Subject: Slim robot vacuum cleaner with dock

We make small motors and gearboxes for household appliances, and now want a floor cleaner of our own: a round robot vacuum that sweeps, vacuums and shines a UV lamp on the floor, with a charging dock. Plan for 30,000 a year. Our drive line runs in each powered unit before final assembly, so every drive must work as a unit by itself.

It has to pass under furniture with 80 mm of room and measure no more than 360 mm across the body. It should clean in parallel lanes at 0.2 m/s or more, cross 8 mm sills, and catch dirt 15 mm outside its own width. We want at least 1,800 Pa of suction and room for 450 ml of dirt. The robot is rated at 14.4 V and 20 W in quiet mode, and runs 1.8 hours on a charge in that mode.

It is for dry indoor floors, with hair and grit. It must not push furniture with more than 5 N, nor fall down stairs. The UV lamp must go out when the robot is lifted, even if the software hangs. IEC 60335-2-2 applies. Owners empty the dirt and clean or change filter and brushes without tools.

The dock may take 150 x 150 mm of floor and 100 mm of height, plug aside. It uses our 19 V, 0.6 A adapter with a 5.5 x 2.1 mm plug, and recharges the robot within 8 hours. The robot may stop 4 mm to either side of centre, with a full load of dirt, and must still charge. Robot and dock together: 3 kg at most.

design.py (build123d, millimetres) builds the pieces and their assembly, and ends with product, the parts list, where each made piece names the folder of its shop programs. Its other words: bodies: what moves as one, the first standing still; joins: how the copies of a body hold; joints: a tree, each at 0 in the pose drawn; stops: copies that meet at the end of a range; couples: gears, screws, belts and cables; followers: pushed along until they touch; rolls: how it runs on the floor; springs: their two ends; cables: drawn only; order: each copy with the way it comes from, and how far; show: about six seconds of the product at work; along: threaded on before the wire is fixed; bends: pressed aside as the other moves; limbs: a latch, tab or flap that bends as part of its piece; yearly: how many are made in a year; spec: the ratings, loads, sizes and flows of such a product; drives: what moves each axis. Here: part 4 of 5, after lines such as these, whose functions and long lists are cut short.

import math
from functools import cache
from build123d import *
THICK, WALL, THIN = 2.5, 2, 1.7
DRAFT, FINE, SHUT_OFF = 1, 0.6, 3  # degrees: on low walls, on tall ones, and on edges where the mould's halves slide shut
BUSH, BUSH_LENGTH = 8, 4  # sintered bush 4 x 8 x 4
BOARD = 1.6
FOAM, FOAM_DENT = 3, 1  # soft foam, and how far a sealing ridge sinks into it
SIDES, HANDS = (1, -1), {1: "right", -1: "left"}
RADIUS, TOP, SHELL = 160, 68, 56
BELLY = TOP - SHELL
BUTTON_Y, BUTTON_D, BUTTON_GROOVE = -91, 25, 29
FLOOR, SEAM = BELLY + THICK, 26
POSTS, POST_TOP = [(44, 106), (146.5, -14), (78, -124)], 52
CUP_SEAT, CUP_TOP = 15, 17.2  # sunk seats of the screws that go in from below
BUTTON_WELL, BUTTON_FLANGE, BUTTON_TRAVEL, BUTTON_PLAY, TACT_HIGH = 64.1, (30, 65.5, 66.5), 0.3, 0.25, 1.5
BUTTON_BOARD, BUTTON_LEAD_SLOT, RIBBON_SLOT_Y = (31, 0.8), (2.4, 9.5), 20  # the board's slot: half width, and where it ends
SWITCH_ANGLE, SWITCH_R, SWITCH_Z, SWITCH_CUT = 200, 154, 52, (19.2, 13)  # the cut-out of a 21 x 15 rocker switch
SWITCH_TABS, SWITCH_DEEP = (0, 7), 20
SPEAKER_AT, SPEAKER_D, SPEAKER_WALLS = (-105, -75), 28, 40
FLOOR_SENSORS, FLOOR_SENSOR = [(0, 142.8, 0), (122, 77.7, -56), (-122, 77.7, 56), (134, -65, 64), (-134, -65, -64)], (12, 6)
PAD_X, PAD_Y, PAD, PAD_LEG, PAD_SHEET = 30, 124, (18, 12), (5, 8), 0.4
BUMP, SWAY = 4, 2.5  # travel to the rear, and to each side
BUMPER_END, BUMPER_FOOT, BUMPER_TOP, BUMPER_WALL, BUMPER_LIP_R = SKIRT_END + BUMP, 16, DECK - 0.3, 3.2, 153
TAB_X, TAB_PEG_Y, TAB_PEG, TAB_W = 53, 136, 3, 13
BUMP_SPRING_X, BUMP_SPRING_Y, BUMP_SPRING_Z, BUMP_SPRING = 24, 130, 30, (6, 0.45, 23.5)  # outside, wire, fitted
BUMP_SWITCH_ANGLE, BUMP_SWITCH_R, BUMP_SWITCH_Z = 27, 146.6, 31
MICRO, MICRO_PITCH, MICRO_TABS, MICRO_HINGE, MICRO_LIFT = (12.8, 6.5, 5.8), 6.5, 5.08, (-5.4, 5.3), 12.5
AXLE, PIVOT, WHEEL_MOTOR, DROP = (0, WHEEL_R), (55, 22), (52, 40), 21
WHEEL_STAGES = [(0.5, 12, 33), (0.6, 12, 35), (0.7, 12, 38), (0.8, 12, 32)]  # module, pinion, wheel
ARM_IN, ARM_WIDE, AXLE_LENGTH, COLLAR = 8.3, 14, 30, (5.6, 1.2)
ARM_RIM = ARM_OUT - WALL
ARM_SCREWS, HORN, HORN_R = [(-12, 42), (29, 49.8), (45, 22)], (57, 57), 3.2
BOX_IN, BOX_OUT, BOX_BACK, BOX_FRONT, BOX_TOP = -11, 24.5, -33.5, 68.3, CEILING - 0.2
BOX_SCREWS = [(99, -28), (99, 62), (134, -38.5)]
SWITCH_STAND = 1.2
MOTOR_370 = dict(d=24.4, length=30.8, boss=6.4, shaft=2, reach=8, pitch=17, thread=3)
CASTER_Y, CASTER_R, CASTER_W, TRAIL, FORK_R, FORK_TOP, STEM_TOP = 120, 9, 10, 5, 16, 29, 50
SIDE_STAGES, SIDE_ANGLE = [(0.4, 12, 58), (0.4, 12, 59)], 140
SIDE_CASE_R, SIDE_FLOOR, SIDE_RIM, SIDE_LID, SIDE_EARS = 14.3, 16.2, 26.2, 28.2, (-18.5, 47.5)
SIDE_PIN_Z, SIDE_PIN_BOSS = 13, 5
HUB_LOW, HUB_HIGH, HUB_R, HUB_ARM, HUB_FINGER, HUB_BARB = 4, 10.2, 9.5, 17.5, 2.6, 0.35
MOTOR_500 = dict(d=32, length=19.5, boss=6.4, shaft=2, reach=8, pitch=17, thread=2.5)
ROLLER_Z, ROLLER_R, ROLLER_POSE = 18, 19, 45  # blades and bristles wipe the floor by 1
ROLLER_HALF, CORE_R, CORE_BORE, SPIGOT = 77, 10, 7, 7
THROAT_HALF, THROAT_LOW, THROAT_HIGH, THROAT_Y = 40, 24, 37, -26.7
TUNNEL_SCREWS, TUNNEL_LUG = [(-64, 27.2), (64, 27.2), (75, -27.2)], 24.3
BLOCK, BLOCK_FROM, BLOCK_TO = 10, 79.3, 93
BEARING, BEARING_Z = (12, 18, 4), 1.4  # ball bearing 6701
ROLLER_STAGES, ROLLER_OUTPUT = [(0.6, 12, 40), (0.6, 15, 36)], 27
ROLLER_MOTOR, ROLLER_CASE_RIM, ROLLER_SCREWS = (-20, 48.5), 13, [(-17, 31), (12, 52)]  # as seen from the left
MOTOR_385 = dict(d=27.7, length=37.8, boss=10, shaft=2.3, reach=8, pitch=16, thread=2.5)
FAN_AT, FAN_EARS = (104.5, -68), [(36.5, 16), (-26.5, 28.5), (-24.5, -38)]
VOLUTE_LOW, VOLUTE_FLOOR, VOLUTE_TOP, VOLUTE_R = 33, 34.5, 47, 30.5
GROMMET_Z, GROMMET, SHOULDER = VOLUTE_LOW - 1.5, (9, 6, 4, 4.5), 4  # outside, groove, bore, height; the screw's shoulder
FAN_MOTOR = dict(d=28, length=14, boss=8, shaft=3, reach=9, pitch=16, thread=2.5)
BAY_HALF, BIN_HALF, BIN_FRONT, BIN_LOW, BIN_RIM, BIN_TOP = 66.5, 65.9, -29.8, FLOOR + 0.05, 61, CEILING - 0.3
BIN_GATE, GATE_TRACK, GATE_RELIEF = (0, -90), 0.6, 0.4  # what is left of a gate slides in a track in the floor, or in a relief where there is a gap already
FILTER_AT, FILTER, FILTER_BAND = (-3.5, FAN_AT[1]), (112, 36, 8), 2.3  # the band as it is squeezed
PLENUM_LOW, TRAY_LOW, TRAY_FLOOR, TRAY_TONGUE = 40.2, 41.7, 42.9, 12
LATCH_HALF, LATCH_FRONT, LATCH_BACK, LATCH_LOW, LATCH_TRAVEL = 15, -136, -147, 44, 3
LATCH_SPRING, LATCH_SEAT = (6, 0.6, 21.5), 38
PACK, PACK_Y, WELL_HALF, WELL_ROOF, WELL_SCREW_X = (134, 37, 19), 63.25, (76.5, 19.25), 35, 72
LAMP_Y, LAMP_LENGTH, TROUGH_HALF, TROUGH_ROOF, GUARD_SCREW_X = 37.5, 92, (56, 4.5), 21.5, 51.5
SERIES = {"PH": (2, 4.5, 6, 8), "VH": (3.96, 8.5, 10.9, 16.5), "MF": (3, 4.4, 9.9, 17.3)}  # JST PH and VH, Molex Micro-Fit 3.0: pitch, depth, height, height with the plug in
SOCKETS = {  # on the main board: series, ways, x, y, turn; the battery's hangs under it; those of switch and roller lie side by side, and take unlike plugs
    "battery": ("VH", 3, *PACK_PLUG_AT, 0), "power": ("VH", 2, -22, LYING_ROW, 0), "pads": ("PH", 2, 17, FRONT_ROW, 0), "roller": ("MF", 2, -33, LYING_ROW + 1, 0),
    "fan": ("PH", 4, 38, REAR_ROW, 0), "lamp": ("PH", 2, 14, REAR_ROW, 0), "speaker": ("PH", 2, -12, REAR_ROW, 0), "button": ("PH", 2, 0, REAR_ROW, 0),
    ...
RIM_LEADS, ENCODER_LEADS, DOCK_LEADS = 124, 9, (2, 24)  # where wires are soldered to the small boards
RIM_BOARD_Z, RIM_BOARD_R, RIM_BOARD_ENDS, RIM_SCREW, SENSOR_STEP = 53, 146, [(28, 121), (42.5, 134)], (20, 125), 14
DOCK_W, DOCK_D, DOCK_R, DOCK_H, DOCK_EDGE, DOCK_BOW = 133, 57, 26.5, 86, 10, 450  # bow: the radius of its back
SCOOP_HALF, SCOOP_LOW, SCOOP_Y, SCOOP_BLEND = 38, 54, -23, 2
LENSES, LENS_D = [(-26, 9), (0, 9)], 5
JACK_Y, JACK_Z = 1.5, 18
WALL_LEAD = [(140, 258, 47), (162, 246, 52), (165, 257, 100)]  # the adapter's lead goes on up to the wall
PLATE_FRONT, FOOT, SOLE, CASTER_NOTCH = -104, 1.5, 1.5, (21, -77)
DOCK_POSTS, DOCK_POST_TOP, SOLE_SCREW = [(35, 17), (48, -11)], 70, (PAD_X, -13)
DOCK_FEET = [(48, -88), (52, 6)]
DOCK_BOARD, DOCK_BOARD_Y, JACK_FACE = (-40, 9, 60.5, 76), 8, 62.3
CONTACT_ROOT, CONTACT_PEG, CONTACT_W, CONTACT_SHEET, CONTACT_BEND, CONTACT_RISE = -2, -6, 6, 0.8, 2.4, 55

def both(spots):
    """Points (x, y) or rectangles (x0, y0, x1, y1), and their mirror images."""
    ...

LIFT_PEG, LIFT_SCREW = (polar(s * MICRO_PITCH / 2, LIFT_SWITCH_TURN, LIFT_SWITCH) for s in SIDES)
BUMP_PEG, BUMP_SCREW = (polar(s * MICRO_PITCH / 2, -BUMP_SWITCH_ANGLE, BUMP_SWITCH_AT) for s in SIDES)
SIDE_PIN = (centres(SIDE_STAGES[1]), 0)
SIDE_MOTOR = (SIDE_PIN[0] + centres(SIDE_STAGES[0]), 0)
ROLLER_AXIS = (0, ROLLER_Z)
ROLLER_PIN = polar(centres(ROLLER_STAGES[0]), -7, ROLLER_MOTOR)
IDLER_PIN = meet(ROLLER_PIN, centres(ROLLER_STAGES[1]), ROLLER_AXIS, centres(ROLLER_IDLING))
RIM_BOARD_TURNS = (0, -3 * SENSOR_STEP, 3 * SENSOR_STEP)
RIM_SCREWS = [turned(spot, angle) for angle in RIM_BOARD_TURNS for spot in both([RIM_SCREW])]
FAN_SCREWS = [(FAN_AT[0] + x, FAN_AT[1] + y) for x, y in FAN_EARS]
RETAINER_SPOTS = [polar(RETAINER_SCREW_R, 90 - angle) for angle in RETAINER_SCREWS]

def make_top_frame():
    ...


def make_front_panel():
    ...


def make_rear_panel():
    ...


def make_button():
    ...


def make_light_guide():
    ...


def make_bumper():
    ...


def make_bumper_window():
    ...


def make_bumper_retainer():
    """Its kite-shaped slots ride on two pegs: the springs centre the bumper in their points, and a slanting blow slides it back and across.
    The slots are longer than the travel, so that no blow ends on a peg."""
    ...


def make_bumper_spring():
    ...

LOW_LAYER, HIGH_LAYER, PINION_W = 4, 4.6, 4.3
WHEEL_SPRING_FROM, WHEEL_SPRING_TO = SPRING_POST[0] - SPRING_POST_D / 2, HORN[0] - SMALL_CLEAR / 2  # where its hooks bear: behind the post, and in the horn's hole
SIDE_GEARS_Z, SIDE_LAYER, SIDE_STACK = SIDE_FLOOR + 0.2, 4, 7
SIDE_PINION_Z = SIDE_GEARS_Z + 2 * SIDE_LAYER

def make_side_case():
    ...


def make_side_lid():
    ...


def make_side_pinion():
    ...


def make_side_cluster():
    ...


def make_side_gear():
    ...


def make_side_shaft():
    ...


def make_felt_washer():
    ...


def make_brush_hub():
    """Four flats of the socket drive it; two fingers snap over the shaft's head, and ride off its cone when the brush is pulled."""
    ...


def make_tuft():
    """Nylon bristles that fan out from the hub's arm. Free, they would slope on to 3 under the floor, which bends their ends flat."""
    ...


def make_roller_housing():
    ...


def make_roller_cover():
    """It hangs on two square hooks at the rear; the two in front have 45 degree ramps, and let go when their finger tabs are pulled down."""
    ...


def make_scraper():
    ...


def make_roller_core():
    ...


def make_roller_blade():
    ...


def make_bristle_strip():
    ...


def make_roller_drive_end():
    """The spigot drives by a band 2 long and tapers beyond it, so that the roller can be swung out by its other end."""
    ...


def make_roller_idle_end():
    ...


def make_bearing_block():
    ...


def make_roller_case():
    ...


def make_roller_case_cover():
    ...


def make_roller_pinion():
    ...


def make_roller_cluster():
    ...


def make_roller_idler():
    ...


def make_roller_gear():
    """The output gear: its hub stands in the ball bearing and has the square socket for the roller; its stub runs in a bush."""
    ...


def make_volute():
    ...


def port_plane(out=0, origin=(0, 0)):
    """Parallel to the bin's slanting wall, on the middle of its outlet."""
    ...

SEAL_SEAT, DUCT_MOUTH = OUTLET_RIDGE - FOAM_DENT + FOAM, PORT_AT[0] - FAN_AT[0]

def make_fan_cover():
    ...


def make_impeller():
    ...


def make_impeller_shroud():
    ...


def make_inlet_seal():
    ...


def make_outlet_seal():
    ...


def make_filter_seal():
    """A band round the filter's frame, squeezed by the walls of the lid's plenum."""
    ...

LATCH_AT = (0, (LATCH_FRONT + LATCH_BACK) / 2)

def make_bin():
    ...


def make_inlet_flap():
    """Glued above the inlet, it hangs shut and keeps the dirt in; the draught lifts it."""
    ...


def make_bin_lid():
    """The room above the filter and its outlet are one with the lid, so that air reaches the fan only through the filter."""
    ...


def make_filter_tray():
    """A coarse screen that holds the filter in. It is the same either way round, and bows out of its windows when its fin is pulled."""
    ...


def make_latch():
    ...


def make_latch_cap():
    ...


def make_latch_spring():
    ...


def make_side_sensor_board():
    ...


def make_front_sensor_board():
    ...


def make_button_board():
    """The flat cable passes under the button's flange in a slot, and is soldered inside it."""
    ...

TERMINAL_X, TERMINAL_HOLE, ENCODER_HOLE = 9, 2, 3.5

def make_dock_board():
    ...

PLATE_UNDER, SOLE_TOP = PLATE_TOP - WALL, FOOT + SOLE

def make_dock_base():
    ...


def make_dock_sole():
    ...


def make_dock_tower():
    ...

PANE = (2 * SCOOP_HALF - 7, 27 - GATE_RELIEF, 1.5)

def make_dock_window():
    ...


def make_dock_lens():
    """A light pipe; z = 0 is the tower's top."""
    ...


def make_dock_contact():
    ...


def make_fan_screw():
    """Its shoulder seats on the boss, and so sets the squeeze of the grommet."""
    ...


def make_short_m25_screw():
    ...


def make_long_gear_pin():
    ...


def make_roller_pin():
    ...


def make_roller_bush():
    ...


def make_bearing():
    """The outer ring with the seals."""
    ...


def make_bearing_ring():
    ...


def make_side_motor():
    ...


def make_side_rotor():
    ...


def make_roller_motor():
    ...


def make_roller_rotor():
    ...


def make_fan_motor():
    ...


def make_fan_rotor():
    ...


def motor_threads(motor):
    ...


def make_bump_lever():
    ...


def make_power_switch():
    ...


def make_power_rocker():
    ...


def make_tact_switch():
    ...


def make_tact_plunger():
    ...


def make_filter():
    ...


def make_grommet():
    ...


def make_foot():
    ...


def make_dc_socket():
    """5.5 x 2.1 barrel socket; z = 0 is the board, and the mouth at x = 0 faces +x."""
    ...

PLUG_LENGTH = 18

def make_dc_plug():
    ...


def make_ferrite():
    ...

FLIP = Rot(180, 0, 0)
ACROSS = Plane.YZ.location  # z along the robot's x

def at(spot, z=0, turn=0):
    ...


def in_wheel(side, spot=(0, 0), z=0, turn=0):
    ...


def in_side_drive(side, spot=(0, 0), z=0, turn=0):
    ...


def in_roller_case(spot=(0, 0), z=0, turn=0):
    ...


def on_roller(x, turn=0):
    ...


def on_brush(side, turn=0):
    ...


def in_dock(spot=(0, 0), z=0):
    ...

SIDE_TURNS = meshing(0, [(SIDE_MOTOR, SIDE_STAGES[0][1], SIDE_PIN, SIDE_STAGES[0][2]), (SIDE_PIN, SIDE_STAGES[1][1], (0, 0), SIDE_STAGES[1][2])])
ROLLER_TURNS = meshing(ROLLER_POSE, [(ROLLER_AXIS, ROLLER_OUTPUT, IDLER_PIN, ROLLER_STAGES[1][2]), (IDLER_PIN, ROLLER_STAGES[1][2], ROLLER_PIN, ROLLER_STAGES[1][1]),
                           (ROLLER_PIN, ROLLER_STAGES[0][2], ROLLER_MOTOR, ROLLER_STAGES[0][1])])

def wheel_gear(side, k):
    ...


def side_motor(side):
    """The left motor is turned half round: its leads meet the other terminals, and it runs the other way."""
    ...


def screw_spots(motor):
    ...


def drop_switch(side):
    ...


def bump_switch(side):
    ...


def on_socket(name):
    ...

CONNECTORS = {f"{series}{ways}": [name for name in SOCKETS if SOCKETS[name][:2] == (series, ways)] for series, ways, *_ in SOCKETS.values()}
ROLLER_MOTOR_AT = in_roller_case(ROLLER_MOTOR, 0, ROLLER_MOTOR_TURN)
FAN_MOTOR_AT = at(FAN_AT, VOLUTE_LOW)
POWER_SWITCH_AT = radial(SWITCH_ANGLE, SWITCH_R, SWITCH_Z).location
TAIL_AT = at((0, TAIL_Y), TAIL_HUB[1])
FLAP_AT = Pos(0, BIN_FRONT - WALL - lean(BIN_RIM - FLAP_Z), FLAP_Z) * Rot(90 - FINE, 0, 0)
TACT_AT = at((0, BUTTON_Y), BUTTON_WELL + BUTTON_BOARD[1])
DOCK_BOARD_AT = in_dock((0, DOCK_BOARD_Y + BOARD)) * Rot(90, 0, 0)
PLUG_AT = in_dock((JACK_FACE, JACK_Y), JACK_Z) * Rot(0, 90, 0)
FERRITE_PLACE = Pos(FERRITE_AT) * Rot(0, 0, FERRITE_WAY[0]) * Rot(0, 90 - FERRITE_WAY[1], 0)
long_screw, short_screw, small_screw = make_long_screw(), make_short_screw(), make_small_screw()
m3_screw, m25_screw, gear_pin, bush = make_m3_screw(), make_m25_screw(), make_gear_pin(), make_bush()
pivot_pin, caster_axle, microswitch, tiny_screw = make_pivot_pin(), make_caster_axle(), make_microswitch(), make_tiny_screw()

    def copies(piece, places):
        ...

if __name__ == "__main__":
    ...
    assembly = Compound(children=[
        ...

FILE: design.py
        *copies(tiny_screw, [in_wheel(s, LIFT_SCREW, BOX_IN - SWITCH_STAND - MICRO[2]) * FLIP for s in SIDES]),  # Drop switch screw
        *copies(long_screw, [at((s * x, y), CUP_SEAT) * FLIP for s in SIDES for x, y in BOX_SCREWS]),  # Wheel module screw
        # side brushes
        *copies(make_side_case(), [in_side_drive(s) for s in SIDES]),  # Side case
        *copies(make_side_lid(), [in_side_drive(s) for s in SIDES]),  # Side lid
        *copies(small_screw, [in_side_drive(s, (x, 0), SIDE_LID) for s in SIDES for x in SIDE_EARS]),  # Side drive screw
        *copies(bush, [in_side_drive(s, z=SIDE_FLOOR - BUSH_LENGTH) for s in SIDES]),  # Side bush
        *copies(gear_pin, [in_side_drive(s, SIDE_PIN, SIDE_PIN_Z) for s in SIDES]),  # Side gear pin
        *copies(make_side_motor(), [side_motor(s) for s in SIDES]),  # Side motor
        *copies(make_side_rotor(), [side_motor(s) for s in SIDES]),  # Side rotor
        *copies(m25_screw, [side_motor(s) * Pos(0, 0, SIDE_LID - SIDE_RIM) * spot for s in SIDES for spot in screw_spots(MOTOR_500)]),  # Side motor screw
        *copies(make_side_pinion(), [in_side_drive(s, SIDE_MOTOR, SIDE_PINION_Z, SIDE_TURNS[0]) * FLIP for s in SIDES]),  # Side pinion
        *copies(make_side_cluster(), [in_side_drive(s, SIDE_PIN, SIDE_GEARS_Z, SIDE_TURNS[1]) for s in SIDES]),  # Side cluster gear
        *copies(make_side_gear(), [in_side_drive(s, (0, 0), SIDE_GEARS_Z, SIDE_TURNS[2]) for s in SIDES]),  # Side output gear
        *copies(make_side_shaft(), [on_brush(s) for s in SIDES]),  # Side shaft
        *copies(make_felt_washer(), [on_brush(s) * Pos(0, 0, HUB_HIGH) for s in SIDES]),  # Felt washer
        *copies(make_brush_hub(), [on_brush(s) for s in SIDES]),  # Brush hub
        *copies(make_tuft(), [on_brush(s, turn) for s in SIDES for turn in (0, 180)]),  # Tuft
        # roller and its drive
        Pos() * make_roller_housing(),  # Roller housing-1
        *copies(long_screw, [at(spot, CUP_SEAT) * FLIP for spot in TUNNEL_SCREWS]),  # Roller housing screw
        Pos(0, THROAT_Y, (THROAT_LOW + THROAT_HIGH) / 2) * Rot(90, 0, 0) * make_inlet_seal(),  # Inlet seal-1
        in_roller_case() * make_roller_case(),  # Roller gear case-1
        *copies(small_screw, [in_roller_case(spot, WALL) for spot in both([(TUNNEL_LUG, ROLLER_Z)])]),  # Gear case screw
        in_roller_case() * make_roller_case_cover(),  # Roller gear cover-1
        *copies(small_screw, [in_roller_case(spot, ROLLER_CASE_RIM + WALL) for spot in ROLLER_SCREWS]),  # Gear cover screw
        *copies(make_long_gear_pin(), [in_roller_case(spot) for spot in (ROLLER_PIN, IDLER_PIN)]),  # Roller gear pin
        in_roller_case(ROLLER_AXIS, BEARING_Z) * make_bearing(),  # Roller bearing-1
        in_roller_case(ROLLER_AXIS, BEARING_Z) * make_bearing_ring(),  # Roller bearing ring-1
        in_roller_case(ROLLER_AXIS, ROLLER_CASE_RIM) * bush,  # Output bush-1
        ROLLER_MOTOR_AT * make_roller_motor(),  # Roller motor-1
        ROLLER_MOTOR_AT * make_roller_rotor(),  # Roller rotor-1
        *copies(m25_screw, [ROLLER_MOTOR_AT * Pos(0, 0, WALL) * spot for spot in screw_spots(MOTOR_385)]),  # Roller motor screw
        in_roller_case(ROLLER_MOTOR, WALL + 0.2, ROLLER_TURNS[3]) * make_roller_pinion(),  # Roller pinion-1
        in_roller_case(ROLLER_PIN, WALL + 0.2, ROLLER_TURNS[2]) * make_roller_cluster(),  # Roller cluster gear-1
        in_roller_case(IDLER_PIN, WALL + 0.2, ROLLER_TURNS[1]) * make_roller_idler(),  # Roller idler-1
        in_roller_case(ROLLER_AXIS, WALL + 0.2, ROLLER_TURNS[0]) * make_roller_gear(),  # Roller output gear-1
        on_roller(0) * make_roller_core(),  # Roller core-1
        *copies(make_roller_blade(), [on_roller(0, turn) for turn in (0, 180)]),  # Roller blade
        *copies(make_bristle_strip(), [on_roller(0, turn) for turn in (90, 270)]),  # Bristle strip
        on_roller(-ROLLER_HALF) * FLIP * make_roller_drive_end(),  # Roller drive end-1
        on_roller(ROLLER_HALF) * make_roller_idle_end(),  # Roller idle end-1
        on_roller(ROLLER_HALF - 6) * make_roller_pin(),  # Roller pin-1
        on_roller(BLOCK_FROM, -ROLLER_POSE) * make_bearing_block(),  # Bearing block-1
        on_roller(BLOCK_FROM) * make_roller_bush(),  # Roller bush-1
        Pos() * make_roller_cover(),  # Roller cover-1
        ACROSS * make_scraper(),  # Scraper-1
        # fan
        at(FAN_AT) * make_volute(),  # Volute-1
        at(FAN_AT) * make_fan_cover(),  # Fan cover-1
        FAN_MOTOR_AT * make_fan_motor(),  # Fan motor-1
        FAN_MOTOR_AT * make_fan_rotor(),  # Fan rotor-1
        *copies(make_short_m25_screw(), [at(FAN_AT, VOLUTE_FLOOR) * spot for spot in screw_spots(FAN_MOTOR)]),  # Fan motor screw
        at(FAN_AT) * make_impeller(),  # Impeller-1
        at(FAN_AT) * make_impeller_shroud(),  # Impeller shroud-1
        *copies(make_grommet(), [at(spot, GROMMET_Z) for spot in FAN_SCREWS]),  # Grommet
        *copies(make_fan_screw(), [at(spot, GROMMET_Z + SHOULDER) for spot in FAN_SCREWS]),  # Fan screw
        port_plane(SEAL_SEAT - FOAM).location * make_outlet_seal(),  # Outlet seal-1
        # top
        Pos() * make_top_frame(),  # Top frame-1
        *copies(long_screw, [at(spot, POST_TOP - WALL) * FLIP for spot in both(POSTS)]),  # Frame screw
        at((0, 0), RIM_BOARD_Z) * make_front_sensor_board(),  # Front sensor board-1
        *copies(make_side_sensor_board(), [at((0, 0), RIM_BOARD_Z, turn) for turn in RIM_BOARD_TURNS[1:]]),  # Side sensor board
        *copies(small_screw, [at(spot, RIM_BOARD_Z) * FLIP for spot in RIM_SCREWS]),  # Sensor board screw
        POWER_SWITCH_AT * make_power_switch(),  # Power switch-1
        POWER_SWITCH_AT * make_power_rocker(),  # Power rocker-1
        at((0, BUTTON_Y), BUTTON_WELL) * make_button_board(),  # Button board-1
        TACT_AT * make_tact_switch(),  # Tactile switch-1
        TACT_AT * make_tact_plunger(),  # Tactile plunger-1
        at((0, BUTTON_Y)) * make_button(),  # Button-1
        Pos() * make_light_guide(),  # Light guide-1
        Pos() * make_front_panel(),  # Front panel-1
        Pos() * make_rear_panel(),  # Rear panel-1
        # bumper
        Pos() * make_bumper(),  # Bumper-1
        Pos() * make_bumper_window(),  # Bumper window-1
        Pos() * make_bumper_retainer(),  # Bumper retainer-1
        *copies(small_screw, [at(spot, BUMPER_FOOT - WALL) * FLIP for spot in RETAINER_SPOTS]),  # Retainer screw
        *copies(make_bumper_spring(), [at(spot, BUMP_SPRING_Z) * Rot(-90, 0, 0) for spot in both([(BUMP_SPRING_X, BUMP_SPRING_Y)])]),  # Bumper spring
        *copies(microswitch, [bump_switch(s) for s in SIDES]),  # Bump switch
        *copies(make_bump_lever(), [bump_switch(s) for s in SIDES]),  # Bump lever
        *copies(tiny_screw, [at(spot, BUMP_SWITCH_Z + MICRO[2]) for spot in both([BUMP_SCREW])]),  # Bump switch screw
        # dust bin
        Pos() * make_bin(),  # Bin-1
        Pos() * make_bin_lid(),  # Bin lid-1
        FLAP_AT * make_inlet_flap(),  # Inlet flap-1
        at(FILTER_AT) * make_filter_tray(),  # Filter tray-1
        at(FILTER_AT, TRAY_FLOOR) * make_filter(),  # Filter-1
        at(FILTER_AT, TRAY_FLOOR + 1) * make_filter_seal(),  # Filter seal-1
        Pos() * make_latch(),  # Latch-1
        at(LATCH_AT, LATCH_SEAT) * make_latch_spring(),  # Latch spring-1
        Pos() * make_latch_cap(),  # Latch cap-1
        # dock
        in_dock() * make_dock_base(),  # Dock base-1
        in_dock() * make_dock_sole(),  # Dock sole-1
        in_dock() * make_dock_tower(),  # Dock tower-1
        in_dock((0, SCOOP_Y), SCOOP_LOW) * Rot(90 - FINE, 0, 0) * Pos(0, PANE[1] / 2 + 0.1 + GATE_RELIEF) * make_dock_window(),  # Dock window-1
        in_dock(LENSES[0], DOCK_H) * make_dock_lens(),  # Green lens-1
        in_dock(LENSES[1], DOCK_H) * make_dock_lens(),  # Dark lens-1
        *copies(make_dock_contact(), [in_dock((s * PAD_X, 0)) for s in SIDES]),  # Dock contact
        DOCK_BOARD_AT * make_dock_board(),  # Dock board-1
        DOCK_BOARD_AT * Pos(JACK_FACE, JACK_Z, BOARD) * make_dc_socket(),  # DC socket-1
        *copies(long_screw, [in_dock(spot, DOCK_POST_TOP - WALL) * FLIP for spot in both(DOCK_POSTS)]),  # Tower screw
        *copies(small_screw, [in_dock(spot, SOLE_TOP) * FLIP for spot in both([SOLE_SCREW])]),  # Sole screw
        *copies(make_foot(), [in_dock(spot, FOOT) for spot in both(DOCK_FEET)]),  # Foot
        PLUG_AT * make_dc_plug(),  # DC plug-1
        FERRITE_PLACE * make_ferrite(),  # Ferrite-1
    ])


# ---- The product ----
BLACK, GLOSS, CHAMPAGNE, GREY = "#1b1b1e plastic", "#0b0b16 plastic", "#e9e3d6 paint", "#8d9096 plastic"
WHITE, NATURAL, RUBBER = "white plastic", "#e6dfc8 plastic", "black rubber"
POM, PA = "acetal (POM)", "PA6"
UP, DOWN, AHEAD, ASTERN, RIGHT, LEFT = [0, 0, 1], [0, 0, -1], [0, 1, 0], [0, -1, 0], [1, 0, 0], [-1, 0, 0]


def made(material, finish, *names, **more):
    return {name: {"folder": name.lower().replace(" ", "_"), "material": material, "finish": finish, **more} for name in names}


def standard(code, *names):
    return {name: {"bought": code} for name in names}


def unit(label, material, finish, grams, **more):
    return {"bought": label, "material": material, "finish": finish, "grams": grams, **more}


def motor_unit(name, label, motor, grams):
    return {f"{name} motor": unit(label, "steel", "zinc steel", grams, threads=motor_threads(motor)), f"{name} rotor": unit(label, "steel", "steel", 1)}


def switch_unit(name, label):
    return {f"{name} switch": unit(label, "pbt", "black plastic", 0.5), f"{name} lever": unit(label, "stainless steel 301", "stainless steel", 0.1)}


def named(name, *numbers):
    return [f"{name}-{number}" for number in numbers or (1,)]


def one(*names):
    return [f"{name}-1" for name in names]


def run(name, count, first=1):
    return named(name, *range(first, first + count))


def of(side, *names, each=1):
    """The copies of these pieces on one side."""
    return [copy for name in names for copy in run(name, each, 1 + each * (side < 0))]


def handed(side, name):
    return f"{HANDS[side].title()} {name}-1"


def point(place, *local):
    return [round(v, 3) for v in (place * Pos(*local)).position]


def way(place, *local):
    return [round(v, 4) for v in (place * Pos(*local)).position - place.position]


def hinge(name, on, place, axis=None, **more):
    return {"name": name, "type": "hinge", "on": on, "moves": name, "at": point(place), "axis": axis or way(place, 0, 0, 1), **more}


def slide(name, on, place, axis, travel, **more):
    return {"name": name, "type": "slide", "on": on, "moves": name, "at": point(place), "axis": axis, "range": [0, travel], **more}


def mesh(follows, drive, teeth_follows, teeth_drive, between):
    return {"follows": follows, "drive": drive, "ratio": -teeth_drive / teeth_follows, "between": between}


def put(copies, side=None, travel=30, **more):
    return {"put": copies, **({"from": side, "travel": travel} if side else {}), **more}


def group(name, *steps):
    return {"group": name, "steps": list(steps)}


BUSH_UNIT = unit("sintered bronze bush 4 x 8 x 4", "sintered bronze SINT-A50, oil-soaked", "bronze", 1)
BALL_BEARING = "sealed ball bearing 6701-2RS, 12 x 18 x 4"
ROCKER, TACT = "snap-in rocker switch 21 x 15, 1-pole, 10 A", "tactile switch 5.2 x 5.2 x 1.5, surface mount, 1.6 N"
PLUG_RATINGS = {"PH": ("JST PH", 2, 0.1, WHITE), "VH": ("JST VH", 10, 0.35, WHITE), "MF": ("Molex Micro-Fit 3.0", 5, 0.3, BLACK)}  # amps, grams a way
pieces = {
    **made("ABS", BLACK, "Chassis", "Battery cover", "Lamp guard", "Bumper retainer", "Right wheel housing", "Left wheel housing", "Right arm", "Left arm",
           "Right arm cover", "Left arm cover", "Side case", "Roller housing", "Volute", "Fan cover",
           "Impeller", "Impeller shroud", "Dock sole"),
    **made("ABS", GREY, "Wheel hub", "Roller cover", "Roller core", "Roller drive end", "Roller idle end", "Bearing block", "Filter tray"),
    **made("ABS", GLOSS, "Bumper", "Dock base", "Dock tower"),
    **made("ABS", CHAMPAGNE, "Top frame", "Rear panel", "Button"),
    **made("ABS", "#d9d2c0 plastic", "Bin", "Bin lid", "Latch", "Latch cap"),
    **made("PC", GLOSS, "Front panel", "Bumper window", "Dock window"),
    **made("acrylic", "#4b2a9c plastic", "Light guide"),
    **made("acrylic", "#35d07f plastic", "Green lens", folder="dock_lens"),
    **made("acrylic", "#3a3a46 plastic", "Dark lens", folder="dock_lens"),
    **made(POM, WHITE, "Wheel pinion", "Second gear", "Axle gear", "Side pinion", "Side output gear", "Roller pinion", "Roller idler", "Caster wheel", "Tail roller"),
    **made(POM, BLACK, "Side lid", "Roller gear case", "Roller gear cover"),
    **made(PA, NATURAL, "First gear", "Third gear", "Side cluster gear", "Roller cluster gear", "Roller output gear"),
    **made(PA, BLACK, "Caster fork", "Tail fork", "Brush hub"),
    **made("TPE", RUBBER, "Tyre"),
    **made("TPE", "grey rubber", "Roller blade"),
    **made("rubber", "grey rubber", "Scraper", "Inlet flap"),
    **made("foam", "dark grey foam", "Battery pad", "Inlet seal", "Outlet seal", "Filter seal"),
    **made("felt", "grey felt", "Felt washer"),
    **made("cold-heading steel C10C", "zinc steel", "Axle", "Side shaft"),
    **made("cold-heading steel C10C", "zinc steel", "Caster axle", "Tail axle", folder="caster_axle"),
    **made("cold-heading steel C10C", "zinc steel", "Pivot pin", "Caster stem", folder="pivot_pin"),
    **made("spring steel", "steel", "Wheel spring", "Bumper spring", "Latch spring"),
    **made("brass C260", "nickel", "Charging pad"),
    **made("phosphor bronze", "nickel", "Dock contact", flexible=True),
    **made("FR4", "green plastic", "Main board", "Front sensor board", "Side sensor board", "Button board", "Encoder board", "Dock board"),
    **standard("TAPPING 2.9x9.5", "Frame screw", "Wheel module screw", "Roller housing screw", "Tower screw"),
    **standard("TAPPING 2.9x8", "Main board screw"),
    **standard("TAPPING 1.7x9.5", "Drop switch screw", "Bump switch screw"),
    **standard("TAPPING 2.2x6.5", "Lamp guard screw", "Battery cover screw", "Arm screw", "Side drive screw", "Gear case screw", "Gear cover screw",
               "Sensor board screw", "Retainer screw", "Sole screw"),
    # the motors' screws come with a patch of thread locker, which is listed as no join
    **standard("ISO7045 M3x5", "Wheel motor screw"),
    **standard("ISO7045 M2.5x5", "Side motor screw", "Roller motor screw"),
    **standard("ISO7045 M2.5x4", "Fan motor screw"),
    "Fan screw": unit("shoulder tapping screw for grommets, 2.9 x 7, shoulder 4 x 4, head 8", "steel", "zinc steel", 1.2,
                      threads=[{"male": True, "d": 2.9, "pitch": -1.3, "from": [0, 0, -SHOULDER], "to": [0, 0, -SHOULDER - 7]}]),
    "Tail screw": unit("countersunk tapping screw ISO 7050, 2.2 x 6.5", "steel", "zinc steel", 0.15,
                       threads=[{"male": True, "d": 2.2, "pitch": -0.8, "from": [0, 0, -1], "to": [0, 0, -6.5]}]),
    **standard("ISO2338 2x14", "Wheel gear pin", "Side gear pin"),
    **standard("ISO2338 2x16", "Roller gear pin"),
    "Roller pin": unit("ground steel pin 3 x 20, knurled at one end", "steel", "steel", 1.1),
    **standard("FOOT 10x1.5", "Foot"),
    **motor_unit("Wheel", "brushed DC motor RK-370, 12 V 3 W, 5600 rpm, knurled shaft and rear shaft", MOTOR_370, 50),
    **motor_unit("Side", "brushed DC motor RF-500, 12 V 1.2 W, 4100 rpm, knurled shaft", MOTOR_500, 44),
    **motor_unit("Roller", "brushed DC motor RS-385, 12 V 9 W, 9500 rpm without load, knurled shaft", MOTOR_385, 75),
    **motor_unit("Fan", "brushless fan motor 28 x 14 with built-in driver, ball bearings and speed signal, 14.4 V 20 W, 20000 rpm, knurled shaft", FAN_MOTOR, 38),
    **switch_unit("Drop", "microswitch 13 x 6 with 11 mm lever, 3 A"),
    **switch_unit("Bump", "microswitch 13 x 6 with 20 mm lever, 3 A"),
    **{f"{size} {kind}": unit(f"{series} {label}, {size[2]} ways, {amps} A", "pa66", finish, round(grams * int(size[2]), 1))
       for size in CONNECTORS for series, amps, grams, finish in [PLUG_RATINGS[size[:2]]]
       for kind, label in (("socket", f"{'side' if size in ('VH2', 'MF2') else 'top'}-entry header"), ("plug", "keyed crimp housing"))},
    "Inner axle bush": BUSH_UNIT, "Outer axle bush": BUSH_UNIT, "Side bush": BUSH_UNIT, "Output bush": BUSH_UNIT,
    "Roller bearing": unit(BALL_BEARING, "bearing steel 100Cr6", "steel", 2.1), "Roller bearing ring": unit(BALL_BEARING, "bearing steel 100Cr6", "steel", 1),
    "Roller bush": unit("sintered bronze bush 3 x 6 x 6", "sintered bronze SINT-A50, oil-soaked", "bronze", 0.9),
    "Encoder magnet": unit("ferrite encoder ring magnet 11 x 2 x 2.5, 8 poles", "ferrite", "dark grey plastic", 0.9),
    "Tuft": unit("tuft of 0.2 nylon bristles, 68 long, fused at the root and set at 10 degrees", "nylon bristles", "#9a9a9e plastic", 0.6, flexible=True),
    "Bristle strip": unit("nylon strip brush 154 x 13 on a T back", "nylon bristles", "#5a5a60 plastic", 3, flexible=True),
    "Grommet": unit("rubber isolating grommet 9 x 4 x 4.5", "rubber", RUBBER, 0.2),
    "Lead sleeve": unit("silicone strain-relief sleeve for two 1.7 leads", "silicone", RUBBER, 0.05),
    "Filter": unit("pleated HEPA filter 112 x 36 x 8, washable", "PET", WHITE, 10),
    "Floor sensor": unit("reflective infrared floor sensor 12 x 6, snap-in, 3.3 V 20 mA", "ABS", "black plastic", 1.5),
    "Speaker": unit("mylar voice speaker 28 x 5, 8 ohm, 0.5 W", "steel", "zinc steel", 6),
    "UV lamp": unit("cold-cathode UV-C lamp 4 x 92 with silicone end caps, 1.5 W", "glass", "#cfc8f2 plastic", 4),
    "Inverter": unit("potted inverter for a cold-cathode lamp, 12 to 17 V in, 2 W", "epoxy", "black plastic", 8),
    "Battery": unit("lithium-ion battery pack 4 x 18650, 14.4 V 2600 mAh, with protection board and thermistor", "steel", "blue plastic", 200),
    "Power switch": unit(ROCKER, "pa66", "black plastic", 3), "Power rocker": unit(ROCKER, "pa66", "black plastic", 0.9),
    "Tactile switch": unit(TACT, "pa6", "stainless steel", 0.08), "Tactile plunger": unit(TACT, "brass", "brass", 0.02),
    "DC socket": unit("DC socket 5.5 x 2.1 with sprung sleeve, 24 V 2.5 A", "pbt", "black plastic", 1.6),
    "DC plug": unit("moulded DC plug 5.5 x 2.1 on the lead of a 19 V 0.6 A adapter", "PVC", "black plastic", 4),
    "Ferrite": unit("moulded ferrite sleeve 13 x 26 on the adapter's lead", "ferrite", "black plastic", 11),
}

HEADERS, PLUGS = ([copy for size, names in CONNECTORS.items() for copy in run(f"{size} {kind}", len(names))] for kind in ("socket", "plug"))
PLUG = dict(zip((name for names in CONNECTORS.values() for name in names), PLUGS))
PACK_HEADER, SIDE_PLUGS = "VH3 socket-1", [PLUG["roller"], PLUG["power"]]
TOP_PLUGS = [PLUG[name] for name in ("button", "front sensors", "right sensors", "left sensors")]
TOP_HELD = 70  # how far the top is held above its seat while its leads are plugged
HELD_UP = {copy: [0, 0, TOP_HELD] for copy in [*one("Top frame", "Front sensor board", "Power switch", "Power rocker", "Button board", "Tactile switch", "Tactile plunger", "Button",
                                                     "Light guide", "Front panel", "Rear panel"), *run("Side sensor board", 2), *run("Sensor board screw", 6)]}
AWAY = 300  # how far the robot backs off its dock
DOCK = [*one("Dock base", "Dock sole", "Dock tower", "Dock window", "Green lens", "Dark lens", "Dock board", "DC socket", "DC plug", "Ferrite"),
        *run("Dock contact", 2), *run("Tower screw", 4), *run("Sole screw", 2), *run("Foot", 4)]
bodies = {
    "frame": one("Chassis"),
    "caster": one("Caster fork", "Caster stem", "Caster axle"),
    "caster wheel": one("Caster wheel"),
    "tail roller": one("Tail roller"),
    "roller": [*one("Roller output gear", "Roller bearing ring", "Roller core", "Roller drive end", "Roller idle end", "Roller pin"), *run("Roller blade", 2), *run("Bristle strip", 2)],
    "roller idler": one("Roller idler"),
    "roller cluster": one("Roller cluster gear"),
    "roller rotor": one("Roller rotor", "Roller pinion"),
    "fan": one("Fan rotor", "Impeller", "Impeller shroud"),
    "bumper": [*one("Bumper", "Bumper window", "Bumper retainer"), *run("Retainer screw", 4)],
    "bin": one("Bin", "Inlet flap", "Bin lid", "Filter tray", "Filter", "Filter seal", "Latch cap", "Latch spring"),
    "latch": one("Latch"),
    "button": one("Button"),
    "plunger": one("Tactile plunger"),
    "rocker": one("Power rocker"),
    "dock": DOCK,
}
joints = [
    slide("dock", "frame", at((0, PAD_Y), BELLY), AHEAD, AWAY, loose=True),  # the dock stays on the floor, and the robot drives off it
    hinge("caster", "frame", at((0, CASTER_Y), FORK_TOP)),
    hinge("caster wheel", "caster", at((0, CASTER_Y - TRAIL), CASTER_R), LEFT),
    hinge("tail roller", "frame", TAIL_AT, LEFT),
    hinge("roller", "frame", on_roller(0), LEFT),  # it sweeps rearward, up the scraper
    hinge("roller idler", "frame", in_roller_case(IDLER_PIN, HIGH_LAYER), LEFT),
    hinge("roller cluster", "frame", in_roller_case(ROLLER_PIN, HIGH_LAYER), LEFT),
    hinge("roller rotor", "frame", ROLLER_MOTOR_AT, LEFT),
    hinge("fan", "frame", FAN_MOTOR_AT),
    slide("bumper", "frame", at((0, TAB_PEG_Y), BUMP_SPRING_Z), ASTERN, BUMP),  # a slanting blow also slides it across in its slots
    slide("bin", "frame", at((0, FAN_AT[1]), BIN_LOW), ASTERN, RADIUS + BIN_FRONT + 10, comes_out=True, after={"latch": LATCH_TRAVEL}),
    slide("latch", "bin", at(LATCH_AT, LATCH_LOW), DOWN, LATCH_TRAVEL),
    slide("button", "frame", at((0, BUTTON_Y), TOP), DOWN, BUTTON_TRAVEL),
    slide("plunger", "frame", TACT_AT, DOWN, BUTTON_TRAVEL),
    hinge("rocker", "frame", POWER_SWITCH_AT * Pos(0, 0, 0.75), way(POWER_SWITCH_AT, 0, 1, 0), range=[0, 22], holds_by=one("Power switch", "Power rocker")),
]
couples = [
    mesh("roller idler", "roller", ROLLER_STAGES[1][2], ROLLER_OUTPUT, one("Roller idler", "Roller output gear")),
    mesh("roller cluster", "roller idler", *ROLLER_STAGES[1][1:], one("Roller cluster gear", "Roller idler")),
    mesh("roller rotor", "roller cluster", *ROLLER_STAGES[0][1:], one("Roller pinion", "Roller cluster gear")),
]
followers = [{"joint": "plunger", "between": one("Tactile plunger", "Button"), "toward": -1}]
stops = [
    {"joint": "bumper", "at": 0, "between": one("Bumper retainer", "Chassis")},
    {"joint": "bumper", "at": BUMP, "between": one("Bumper", "Chassis")},
    {"joint": "latch", "at": 0, "between": one("Latch", "Latch cap")},
    {"joint": "latch", "at": LATCH_TRAVEL, "between": one("Latch", "Bin")},
]
springs = [{"copy": "Latch spring-1", "from": ["bin", [*LATCH_AT, LATCH_SEAT]], "to": ["latch", [*LATCH_AT, LATCH_SEAT + LATCH_SPRING[2]]]}]
drives = [
    {"joint": "roller", "by": one("Roller motor", "Roller rotor"), "rated": 0.04, "peak": 0.2, "speed": 7500},
    {"joint": "fan", "by": one("Fan motor", "Fan rotor"), "rated": 0.006, "peak": 0.015, "speed": 120000},  # 57 m/s at the tips, about 2,100 Pa
]
bends = []
joins = [[a, b, how] for how, pairs in {
    "press": [one("Caster stem", "Caster fork"), one("Caster axle", "Caster fork"), one("Roller pinion", "Roller rotor"), one("Roller pin", "Roller idle end"),
              one("Roller bush", "Bearing block"), one("Impeller", "Fan rotor"), *[[pin, "Roller gear case-1"] for pin in run("Roller gear pin", 2)],
              one("Tail axle", "Tail fork"), one("Roller bearing", "Roller gear case"), one("Roller bearing ring", "Roller output gear"), one("Output bush", "Roller gear cover"),
              one("DC plug", "DC socket"), *zip(PLUGS, HEADERS)],  # plugs hold by their sprung contacts, and pull out
    "glue": [one("Speaker", "Chassis"), one("Inverter", "Chassis"), one("Battery pad", "Chassis"), one("Inlet seal", "Roller housing"), one("Outlet seal", "Fan cover"),
             one("Roller drive end", "Roller core"), one("Roller idle end", "Roller core"), one("Scraper", "Roller cover"), one("Button board", "Top frame"),
             one("Front panel", "Top frame"), one("Rear panel", "Top frame"), one("Bumper window", "Bumper"), one("Dock window", "Dock tower"),
             one("Green lens", "Dock tower"), one("Dark lens", "Dock tower"), one("Filter seal", "Filter"), one("Inlet flap", "Bin"),
             *[[foot, "Dock sole-1"] for foot in run("Foot", 4)]],
    "weld": [one("Fan cover", "Volute"), one("Impeller shroud", "Impeller"), one("Latch cap", "Bin")],
    "snap": [one("Roller cover", "Chassis"), one("Bin lid", "Bin"), one("Filter tray", "Bin lid"), one("Power switch", "Top frame"), *[[sensor, "Chassis-1"] for sensor in run("Floor sensor", 5)]],
    "solder": [one("Tactile switch", "Button board"), one("DC socket", "Dock board"), *[[header, "Main board-1"] for header in HEADERS]],
}.items() for a, b in pairs]
order = []

for s, hand in HANDS.items():
    arm, cover, housing = handed(s, "arm"), handed(s, "arm cover"), handed(s, "wheel housing")
    outward, inward = [s, 0, 0], [-s, 0, 0]
    train = [f"{hand} {name}" for name in ("wheel rotor", "first gear", "second gear", "third gear", "wheel")]
    gears = of(s, "Wheel pinion", "First gear", "Second gear", "Third gear", "Axle gear")
    sweep = [f"{hand} {name}" for name in ("brush rotor", "brush cluster", "brush")]
    side_gears = of(s, "Side pinion", "Side cluster gear", "Side output gear")
    bodies |= {
        f"{hand} arm": [arm, cover, *of(s, "Arm screw", "Wheel gear pin", each=3), *of(s, "Wheel motor screw", each=2),
                        *of(s, "Inner axle bush", "Outer axle bush", "Wheel motor", "Encoder board", "Lead sleeve")],
        train[0]: of(s, "Wheel rotor", "Wheel pinion", "Encoder magnet"),
        **{name: [gear] for name, gear in zip(train[1:4], gears[1:4])},
        train[4]: of(s, "Axle", "Axle gear", "Wheel hub", "Tyre"),
        sweep[0]: of(s, "Side rotor", "Side pinion"),
        sweep[1]: of(s, "Side cluster gear"),
        sweep[2]: [*of(s, "Side shaft", "Side output gear", "Brush hub", "Felt washer"), *of(s, "Tuft", each=2)],
        f"{hand} drop lever": of(s, "Drop lever"),
        f"{hand} bump lever": of(s, "Bump lever"),
    }
    joints += [
        hinge(f"{hand} arm", "frame", in_wheel(s, PIVOT, ARM_IN), RIGHT, range=[0, DROP], lifted=True),
        *[hinge(name, f"{hand} arm", wheel_gear(s, k), LEFT) for k, name in enumerate(train)],
        *[hinge(name, "frame", in_side_drive(s, spot, SIDE_GEARS_Z), [0, 0, s]) for name, spot in zip(sweep, (SIDE_MOTOR, SIDE_PIN, (0, 0)))],
        *[hinge(f"{hand} {name} lever", "frame", place * Pos(*MICRO_HINGE, MICRO[2] / 2), way(place, 0, 0, -1), range=[0, 10.5])
          for name, place in (("drop", drop_switch(s)), ("bump", bump_switch(s)))],
    ]
    couples += [mesh(train[k], train[k + 1], *WHEEL_STAGES[k][1:], gears[k:k + 2]) for k in (3, 2, 1, 0)]
    couples += [mesh(sweep[k], sweep[k + 1], *SIDE_STAGES[k][1:], side_gears[k:k + 2]) for k in (1, 0)]
    followers += [{"joint": f"{hand} drop lever", "between": of(s, "Drop lever", "Wheel motor"), "toward": -1},
                  {"joint": f"{hand} bump lever", "between": [*of(s, "Bump lever"), "Bumper-1"], "toward": -1}]
    stops += [{"joint": f"{hand} arm", "at": angle, "between": [arm, housing]} for angle in (0, DROP)]
    springs += [
        {"copy": of(s, "Wheel spring")[0], "from": ["frame", point(in_wheel(s, (WHEEL_SPRING_FROM, HORN[1]), ARM_RIM + 1))],
         "to": [f"{hand} arm", point(in_wheel(s, (WHEEL_SPRING_TO, HORN[1]), ARM_RIM + 1))]},
        {"copy": of(s, "Bumper spring")[0], "from": ["frame", [s * BUMP_SPRING_X, BUMP_SPRING_Y, BUMP_SPRING_Z]],
         "to": ["bumper", [s * BUMP_SPRING_X, BUMP_SPRING_Y + BUMP_SPRING[2], BUMP_SPRING_Z]]},
    ]
    drives += [{"joint": train[4], "by": of(s, "Wheel motor", "Wheel rotor"), "rated": 0.12, "peak": 0.5, "speed": 500},
               {"joint": sweep[2], "by": of(s, "Side motor", "Side rotor"), "rated": 0.025, "peak": 0.1, "speed": 1020}]
    bends += [[tuft, other] for tuft in of(s, "Tuft", each=2) for other in one("Dock base", "Dock sole")]
    bends += [of(s, "Dock contact", "Charging pad")]
    joins += [[a, b, "press"] for a, b in [
        *[[pin, arm] for pin in of(s, "Wheel gear pin", each=3)], [*of(s, "Inner axle bush"), arm], [*of(s, "Outer axle bush"), cover],
        [*of(s, "Pivot pin"), housing], [*of(s, "Charging pad"), "Chassis-1"],
        of(s, "Wheel pinion", "Wheel rotor"), of(s, "Encoder magnet", "Wheel rotor"), of(s, "Axle gear", "Axle"),
        of(s, "Wheel hub", "Axle"), of(s, "Side bush", "Side case"), of(s, "Side gear pin", "Side case"), of(s, "Side gear pin", "Side lid"),
        of(s, "Side pinion", "Side rotor"), of(s, "Side output gear", "Side shaft")]]
    joins += [[*of(s, "Brush hub", "Side shaft"), "snap"], *[[tuft, *of(s, "Brush hub"), "glue"] for tuft in of(s, "Tuft", each=2)]]
    joins += [[*of(s, "Encoder board", "Wheel motor"), "solder"], [*of(s, "Tyre", "Wheel hub"), "overmould"], [*of(s, "Lead sleeve", "Encoder board"), "glue"]]
    order += [
        group(f"{hand} wheel motor", put(of(s, "Wheel motor", "Wheel rotor")), put(of(s, "Encoder board"), inward), put(of(s, "Encoder magnet", "Lead sleeve"), inward)),
        group(f"{hand} axle", put(of(s, "Axle")), put(of(s, "Axle gear"), outward)),
        group(f"{hand} arm cover", put([cover]), put(of(s, "Outer axle bush"), inward)),
        group(f"{hand} wheel", put(of(s, "Wheel hub")), put(of(s, "Tyre"), outward)),
        group(f"{hand} arm", put([arm]), put(of(s, "Inner axle bush"), outward), put(of(s, "Wheel gear pin", each=3), outward), put([f"@{hand} wheel motor"], inward),
              put(of(s, "Wheel motor screw", each=2), outward), put(of(s, "Wheel pinion"), outward), put(of(s, "First gear"), outward),
              put(of(s, "Third gear"), outward), put(of(s, "Second gear"), outward), put([f"@{hand} axle"], outward, 40), put([f"@{hand} arm cover"], outward),
              put(of(s, "Arm screw", each=3), outward), put([f"@{hand} wheel"], inward)),
        group(f"{hand} wheel module", put([housing]), put([f"@{hand} arm"], outward, 70), put(of(s, "Pivot pin"), outward, 40), put(of(s, "Wheel spring"), outward),
              put(of(s, "Drop switch", "Drop lever"), inward), put(of(s, "Drop switch screw"), inward)),
        group(f"{hand} side shaft", put(of(s, "Side shaft")), put(of(s, "Felt washer"), UP)),
        group(f"{hand} side lid", put(of(s, "Side lid")), put(of(s, "Side motor", "Side rotor"), UP), put(of(s, "Side motor screw", each=2), DOWN), put(of(s, "Side pinion"), DOWN)),
        group(f"{hand} side drive", put(of(s, "Side case")), put(of(s, "Side bush", "Side gear pin"), UP), put([f"@{hand} side shaft"], DOWN),
              put(of(s, "Side output gear"), UP), put(of(s, "Side cluster gear"), UP), put([f"@{hand} side lid"], UP)),
        group(f"{hand} brush", put(of(s, "Brush hub")), *[put([tuft], way(on_brush(s, turn), 1, 0, 0)) for tuft, turn in zip(of(s, "Tuft", each=2), (0, 180))]),
    ]

order += [
    group("caster", put(one("Caster fork")), put(one("Caster wheel"), DOWN), put(one("Caster axle"), RIGHT)),
    group("tail", put(one("Tail fork")), put(one("Tail roller"), DOWN), put(one("Tail axle"), RIGHT)),
    group("roller gear cover", put(one("Roller gear cover")), put(one("Output bush"), RIGHT)),

    group("roller drive", put(one("Roller gear case")), put(run("Roller gear pin", 2), LEFT), put(one("Roller bearing", "Roller bearing ring"), LEFT),
          put(one("Roller motor", "Roller rotor"), RIGHT), put(run("Roller motor screw", 2), LEFT), put(one("Roller pinion"), LEFT), put(one("Roller cluster gear"), LEFT),
          put(one("Roller output gear"), LEFT), put(one("Roller idler"), LEFT), put(["@roller gear cover"], LEFT), put(run("Gear cover screw", 2), LEFT)),
    group("roller housing", put(one("Roller housing")), put(["@roller drive"], LEFT, 60), put(run("Gear case screw", 2), LEFT), put(one("Inlet seal"), ASTERN)),
    group("bearing block", put(one("Bearing block")), put(one("Roller bush"), LEFT)),
    group("roller", put(one("Roller core")), put([*run("Roller blade", 2), *run("Bristle strip", 2)], RIGHT, 160), put(one("Roller drive end"), LEFT),
          put(one("Roller idle end"), RIGHT), put(one("Roller pin"), RIGHT), put(["@bearing block"], RIGHT)),
    group("roller cover", put(one("Roller cover")), put(one("Scraper"), DOWN)),
    group("impeller", put(one("Impeller")), put(one("Impeller shroud"), UP)),
    group("fan", put(one("Volute")), *[put([grommet], UP) for grommet in run("Grommet", 3)], put(one("Fan motor", "Fan rotor"), DOWN), put(run("Fan motor screw", 2), UP),
          put(["@impeller"], UP), put(one("Fan cover"), UP), put(one("Outlet seal"), LEFT)),
    group("button board", put(one("Button board")), put(one("Tactile switch", "Tactile plunger"), UP)),
    group("top", put(one("Top frame")), put([*one("Front sensor board"), *run("Side sensor board", 2)], DOWN), put(run("Sensor board screw", 6), DOWN),
          put(one("Power switch", "Power rocker"), way(POWER_SWITCH_AT, 0, 0, 1)), put(["@button board"], UP), put(one("Button"), UP), put(one("Light guide"), UP),
          put(one("Front panel"), UP), put(one("Rear panel"), UP)),
    group("main board", put(one("Main board")), put([header for header in HEADERS if header != PACK_HEADER], UP), put([PACK_HEADER], DOWN)),
    group("bumper", put(one("Bumper")), put(one("Bumper window"), AHEAD)),
    group("filter", put(one("Filter")), put(one("Filter seal"), UP)),
    group("bin lid", put(one("Bin lid")), put(["@filter"], DOWN), put(one("Filter tray"), DOWN)),
    group("bin", put(one("Bin")), put(one("Inlet flap"), path=[[0, -5, 0], [0, 0, 50]]), put(one("Latch spring"), UP, 40), put(one("Latch"), UP), put(one("Latch cap"), UP),
          put(["@bin lid"], UP)),
    group("dock board", put(one("Dock board")), put(one("DC socket"), ASTERN)),
    group("dock tower", put(one("Dock tower")), put(one("Green lens", "Dark lens"), DOWN, 90), put(one("Dock window"), UP, 40)),
    group("dock", put(one("Dock base")), put(run("Dock contact", 2), DOWN), put(["@dock board"], UP), put(["@dock tower"], UP, 90), put(run("Tower screw", 4), DOWN, 90),
          put(one("Dock sole"), DOWN), put(run("Sole screw", 2), DOWN), put(run("Foot", 4), DOWN), put(one("DC plug"), RIGHT)),
    put(one("Chassis")),
    put([*run("Floor sensor", 5), *run("Charging pad", 2)], DOWN),
    *[put(of(s, "Bump switch", "Bump lever"), UP, 50) for s in SIDES], put(run("Bump switch screw", 2), UP),
    put(one("Speaker", "Inverter"), UP, 60),
    put(one("UV lamp"), DOWN), put(one("Lamp guard"), DOWN), put(run("Lamp guard screw", 2), DOWN),
    put(["@caster"], DOWN), put(one("Caster stem"), UP, 50), put(["@tail"], DOWN), put(run("Tail screw", 2), UP),
    *[put([f"@{hand} {name}"], UP, 70) for name in ("side drive", "wheel module") for hand in HANDS.values()],
    put(run("Side drive screw", 4), UP, 50), put(run("Wheel module screw", 6), DOWN),
    put(["@roller housing"], UP, 60), put(run("Roller housing screw", 3), DOWN),
    put(["@fan"], UP, 60), put(run("Fan screw", 3), UP, 50),
    put(["@main board"], UP), put(run("Main board screw", 4), UP),
    put([plug for plug in PLUGS if plug not in (*TOP_PLUGS, *SIDE_PLUGS, PLUG["battery"])], UP), put([PLUG["roller"]], ASTERN, 15),
    put(["@bin"], ASTERN, RADIUS),
    put(["@top"], UP, TOP_HELD), put(TOP_PLUGS, UP, 15, aside=HELD_UP), put([PLUG["power"]], ASTERN, 15, aside=HELD_UP), put(run("Frame screw", 6), DOWN, 60),
    put(run("Bumper spring", 2), AHEAD),
    put(["@bumper"], AHEAD, RADIUS), put(one("Bumper retainer"), DOWN), put(run("Retainer screw", 4), DOWN),
    put(one("Battery pad"), DOWN), put(one("Battery"), DOWN), put([PLUG["battery"]], DOWN, aside={"Battery-1": [0, 0, -35]}),
    put(one("Battery cover"), DOWN), put(run("Battery cover screw", 2), DOWN),
    put(["@roller"], path=[[6.5, 0, 0], [0, 0, -50]]), put(["@roller cover"], DOWN),
    *[put([f"@{hand} brush"], DOWN) for hand in HANDS.values()],
    put(["@dock"], AHEAD, 120), put(one("Ferrite"), UP),
]

# Rails: the dock's pads bring 19 V, 0.6 A to a BQ24650 charger (0.5 A, 16.76 V), which needs no processor. The pack gives 14.4 V through an 8 A fuse, a 10 A rocker switch
#   and 10 A plugs: 1.4 A in the quiet mode, 2.8 A at full power, 7.1 A with every drive at its limit. Pack or dock feeds a step-down converter, 5 V, 0.5 A, and that
#   a regulator, 3.3 V, 0.15 A; the processor cuts them off the pack when it is idle or low, and the button or the dock wakes it. There is no stop button: the rocker cuts all drives.
# Wheel motors: a DRV8870 bridge each, held to 0.6 A, which is 0.5 N m at the wheel; two three-core leads carry its poles, the encoder's 5 V
#   and two Hall signals to the processor. The 12 V motors are pulsed down from the pack's volts.
# Roller motor: a DRV8870, held to 3.3 A, which is 0.2 N m at the roller; its shunt shows a jam, and its 5 A plug fits no other header.
# Side brush motors: a low-side MOSFET, a shunt and a PTC each, two wires.
# Fan: its own driver, 1.4 A, two twin leads (14.4 V and ground, PWM and speed).
# Floor sensors: three cores each, and sensor boards: two four-core leads each, to the processor's ADC; all their lamps are pulsed. Bump switches and the button: two wires to inputs.
# Speaker: a class-D amplifier, two wires. Pack: plus, thermistor and minus, to a plug in the bay of its well. The right pad and contact are plus.
# UV lamp: its inverter is fed through the normally closed contacts of both drop switches, so that a lifted wheel or a broken lead puts it out, and the processor
#   reads the drop there; a low-side MOSFET also puts it out at a stair's edge and on the dock.
# The leads of the top have loops, so that it can be held 70 above the body while they are plugged; the pack's lead lets it lie outside its well.
WIRE, HEAVY, BUNDLE, RIBBON, LEAD = 1.1, 1.8, 1.7, 0.5, 3
LOW_RUN, HIGH_RUN = 56.5, 58.5  # heights at which wires and bundles leave their plugs
POLES = ((0, "red plastic"), (1, "black plastic"))
THREE_CORES = ((0, "red plastic"), (1, "white plastic"), (2, "black plastic"))


def cable(d, finish, *corners, body="frame", last=None):
    """Straight runs between corners, each rounded to a little over three diameters; last is the body that carries its end."""
    spots = [Vector(*corner) for corner in corners]
    ways = [(b - a).normalized() for a, b in zip(spots, spots[1:])]
    through = [(spots[0], ways[0])]
    for corner, before, after in zip(spots[1:], ways, ways[1:]):
        back = 3.2 * d * math.tan(math.radians(before.get_angle(after)) / 2)
        through += [(corner - before * back, before), (corner + after * back, after)]
    through.append((spots[-1], ways[-1]))
    holders = [body] * len(through)
    if last:
        holders[-2:] = [last] * 2
    return {"d": d, "finish": finish, "through": [[holder, [round(v, 2) for v in spot], [round(v, 3) for v in heading]] for holder, (spot, heading) in zip(holders, through)]}


def plug_end(name, pin, beyond=0):
    """Where a core leaves its plug, or a point straight beyond; pin counts from 0."""
    series, ways = SOCKETS[name][:2]
    pitch, _, _, plugged = SERIES[series]
    return point(on_socket(name), pitch * (pin - (ways - 1) / 2), 0, plugged + beyond)


def rise(name, height, pin):
    """From the end of an upright plug straight on."""
    x, y, z = plug_end(name, pin)
    return (x, y, z), (x, y, height)


def terminal(place, motor, pin, tabs=3):
    return point(place, (2 * pin - 1) * TERMINAL_X, 0, -motor["length"] - tabs)


def dock_point(x, y, z):
    return point(in_dock((x, y), z))


RIM_LEAD_Z, BUTTON_LAND = RIM_BOARD_Z + BOARD + BUNDLE / 2, BUTTON_WELL + BUTTON_BOARD[1] + RIBBON / 2
cables = [
    *[cable(HEAVY, colour, *rise("battery", low, pin), (31, y, low), (31, y, 33), (x, y, 24), (x, PACK_Y + PACK[1] / 2, 24))
      for pin, colour in THREE_CORES for x, y, low in [(2 - 2.5 * pin, 90 + 3 * pin, 19.5 - 2 * pin)]],
    *[cable(WIRE, colour, *rise("front floor", LOW_RUN, pin), (-17 + x, 110, LOW_RUN), (-17 + x, 110, 40), (x, FLOOR_SENSORS[0][1], 40), (x, FLOOR_SENSORS[0][1], BELLY + 13))
      for pin, colour in THREE_CORES for x in [2 * (pin - 1)]],
    # the rear floor sensors: on the right over the fan's leads and down under the volute, on the left over the roller's leads and the speaker's box
    *[cable(WIRE, colour, *rise("right rear floor", LOW_RUN, pin), (25 + 2 * c, 2 * c - 2, LOW_RUN), (93, 2 * c - 30, LOW_RUN), (93, 2 * c - 30, 30),
            (x + c, y + 1.3 * c, 30), (x + c, y + 1.3 * c, BELLY + 13))
      for pin, colour in THREE_CORES for c in [pin - 1] for x, y, _ in FLOOR_SENSORS[3:4]],
    *[cable(WIRE, colour, *rise("left rear floor", LOW_RUN, pin), (1.5 * c - 33, 31 + 0.5 * c, LOW_RUN), (1.5 * c - 33, -20 - 1.5 * c, LOW_RUN), (-81, -23 - 1.8 * c, LOW_RUN),
            (-81, -23 - 1.8 * c, 43), (x + c, y - 1.3 * c, 43), (x + c, y - 1.3 * c, BELLY + 13))
      for pin, colour in THREE_CORES for c in [pin - 1] for x, y, _ in FLOOR_SENSORS[4:]],
    cable(LEAD, RUBBER, point(PLUG_AT, 0, 0, PLUG_LENGTH), point(PLUG_AT, 0, 0, PLUG_LENGTH + 3), point(FERRITE_PLACE, 0, 0, -16), point(FERRITE_PLACE, 0, 0, 20.5), *WALL_LEAD, body="dock"),
]
for pin, colour in POLES:
    k = 2 * pin - 1  # the two wires of a pair run side by side
    switch_tab = POWER_SWITCH_AT * Pos(SWITCH_TABS[pin], 0, -SWITCH_DEEP)
    roller_tab = terminal(ROLLER_MOTOR_AT, MOTOR_385, pin, 5)
    leg = (k * (PAD_X + PAD[0] / 2 - PAD_SHEET / 2), PAD_Y)
    lamp_end = (k * (LAMP_LENGTH / 2 - 3), LAMP_Y)
    speaker_tag = (SPEAKER_AT[0] + 10, SPEAKER_AT[1] - 1.5 * k)
    cables += [
        cable(BUNDLE, colour, *rise("fan", HIGH_RUN, 1.5 + k), (38 + 2 * k, 12 + k, HIGH_RUN), (87 + k, -12 + k, 47), (87 + k, -33 + k, 47), (87 + k, -33 + k, 16.8),
              (FAN_AT[0] + k * TERMINAL_X, FAN_AT[1] + 1, 16.8)),
        cable(BUNDLE, GREY, *rise("front sensors", HIGH_RUN, 3.5 + 2 * k), (4 * k, 52, HIGH_RUN), (15.5 * k, 52, HIGH_RUN), (15.5 * k, 106, HIGH_RUN), (4 * k, RIM_LEADS, RIM_LEAD_Z)),
        cable(RIBBON, WHITE, *rise("button", LOW_RUN, pin), (k, 32, LOW_RUN), (k, 26, 46), (k, -20, 46), (k, -20, HIGH_RUN), (k, RIBBON_SLOT_Y, HIGH_RUN),
              (k, RIBBON_SLOT_Y, BUTTON_WELL + 0.4), (k, BUTTON_Y + BUTTON_LEAD_SLOT[1] + 2, BUTTON_WELL + 0.4), (k, BUTTON_Y + BUTTON_LEAD_SLOT[1] + 0.4, BUTTON_LAND),
              (k, BUTTON_Y + BUTTON_LEAD_SLOT[1] - 2, BUTTON_LAND)),
        cable(HEAVY, "red plastic", plug_end("power", pin), plug_end("power", pin, 12), (-22 + 2 * k, -16 - k, SWITCH_Z + 2), (-76 + k, -16 - k, SWITCH_Z), (-76 + k, -40 - 2 * k, SWITCH_Z),
              point(switch_tab, 0, 0, -10), point(switch_tab)),
        cable(WIRE, colour, *rise("speaker", LOW_RUN, pin), (-12 + k, -20 - 0.7 * k, LOW_RUN - 6), (-73 + k, -20 - 0.7 * k, 47), (-73 + k, -60, 47), (*speaker_tag, 40), (*speaker_tag, FLOOR + 2.7)),
        cable(HEAVY - 0.2, colour, plug_end("roller", pin), plug_end("roller", pin, 8), (-30.5 + 1.5 * k, 9.5, 49), (roller_tab[0] - 1.5, 9.5, roller_tab[2]), roller_tab),
        cable(WIRE, colour, *rise("lamp", LOW_RUN, pin), (14 + k, 33.5, LOW_RUN), (14 + k, 33.5, TROUGH_ROOF + WALL + 9)),
        cable(WIRE, "pink plastic", (k * 21, LAMP_Y, 29), (*lamp_end, 29), (*lamp_end, TROUGH_ROOF)),
        cable(WIRE, POLES[1 - pin][1], *rise("pads", LOW_RUN, pin), (17 + k, 103, LOW_RUN), (17 + k, 103, 38), (k * 27, 111, 38), (*leg, 38), (*leg, BELLY + PAD_LEG[1])),
        cable(WIRE, POLES[1 - pin][1], dock_point(k * PAD_X, CONTACT_ROOT, 4.4), dock_point(k * PAD_X, 1.8, 4.4), dock_point(k * PAD_X, 1.8, DOCK_LEADS[1]),
              dock_point(k * DOCK_LEADS[0], 1.8, DOCK_LEADS[1]), dock_point(k * DOCK_LEADS[0], DOCK_BOARD_Y, DOCK_LEADS[1]), body="dock"),
    ]
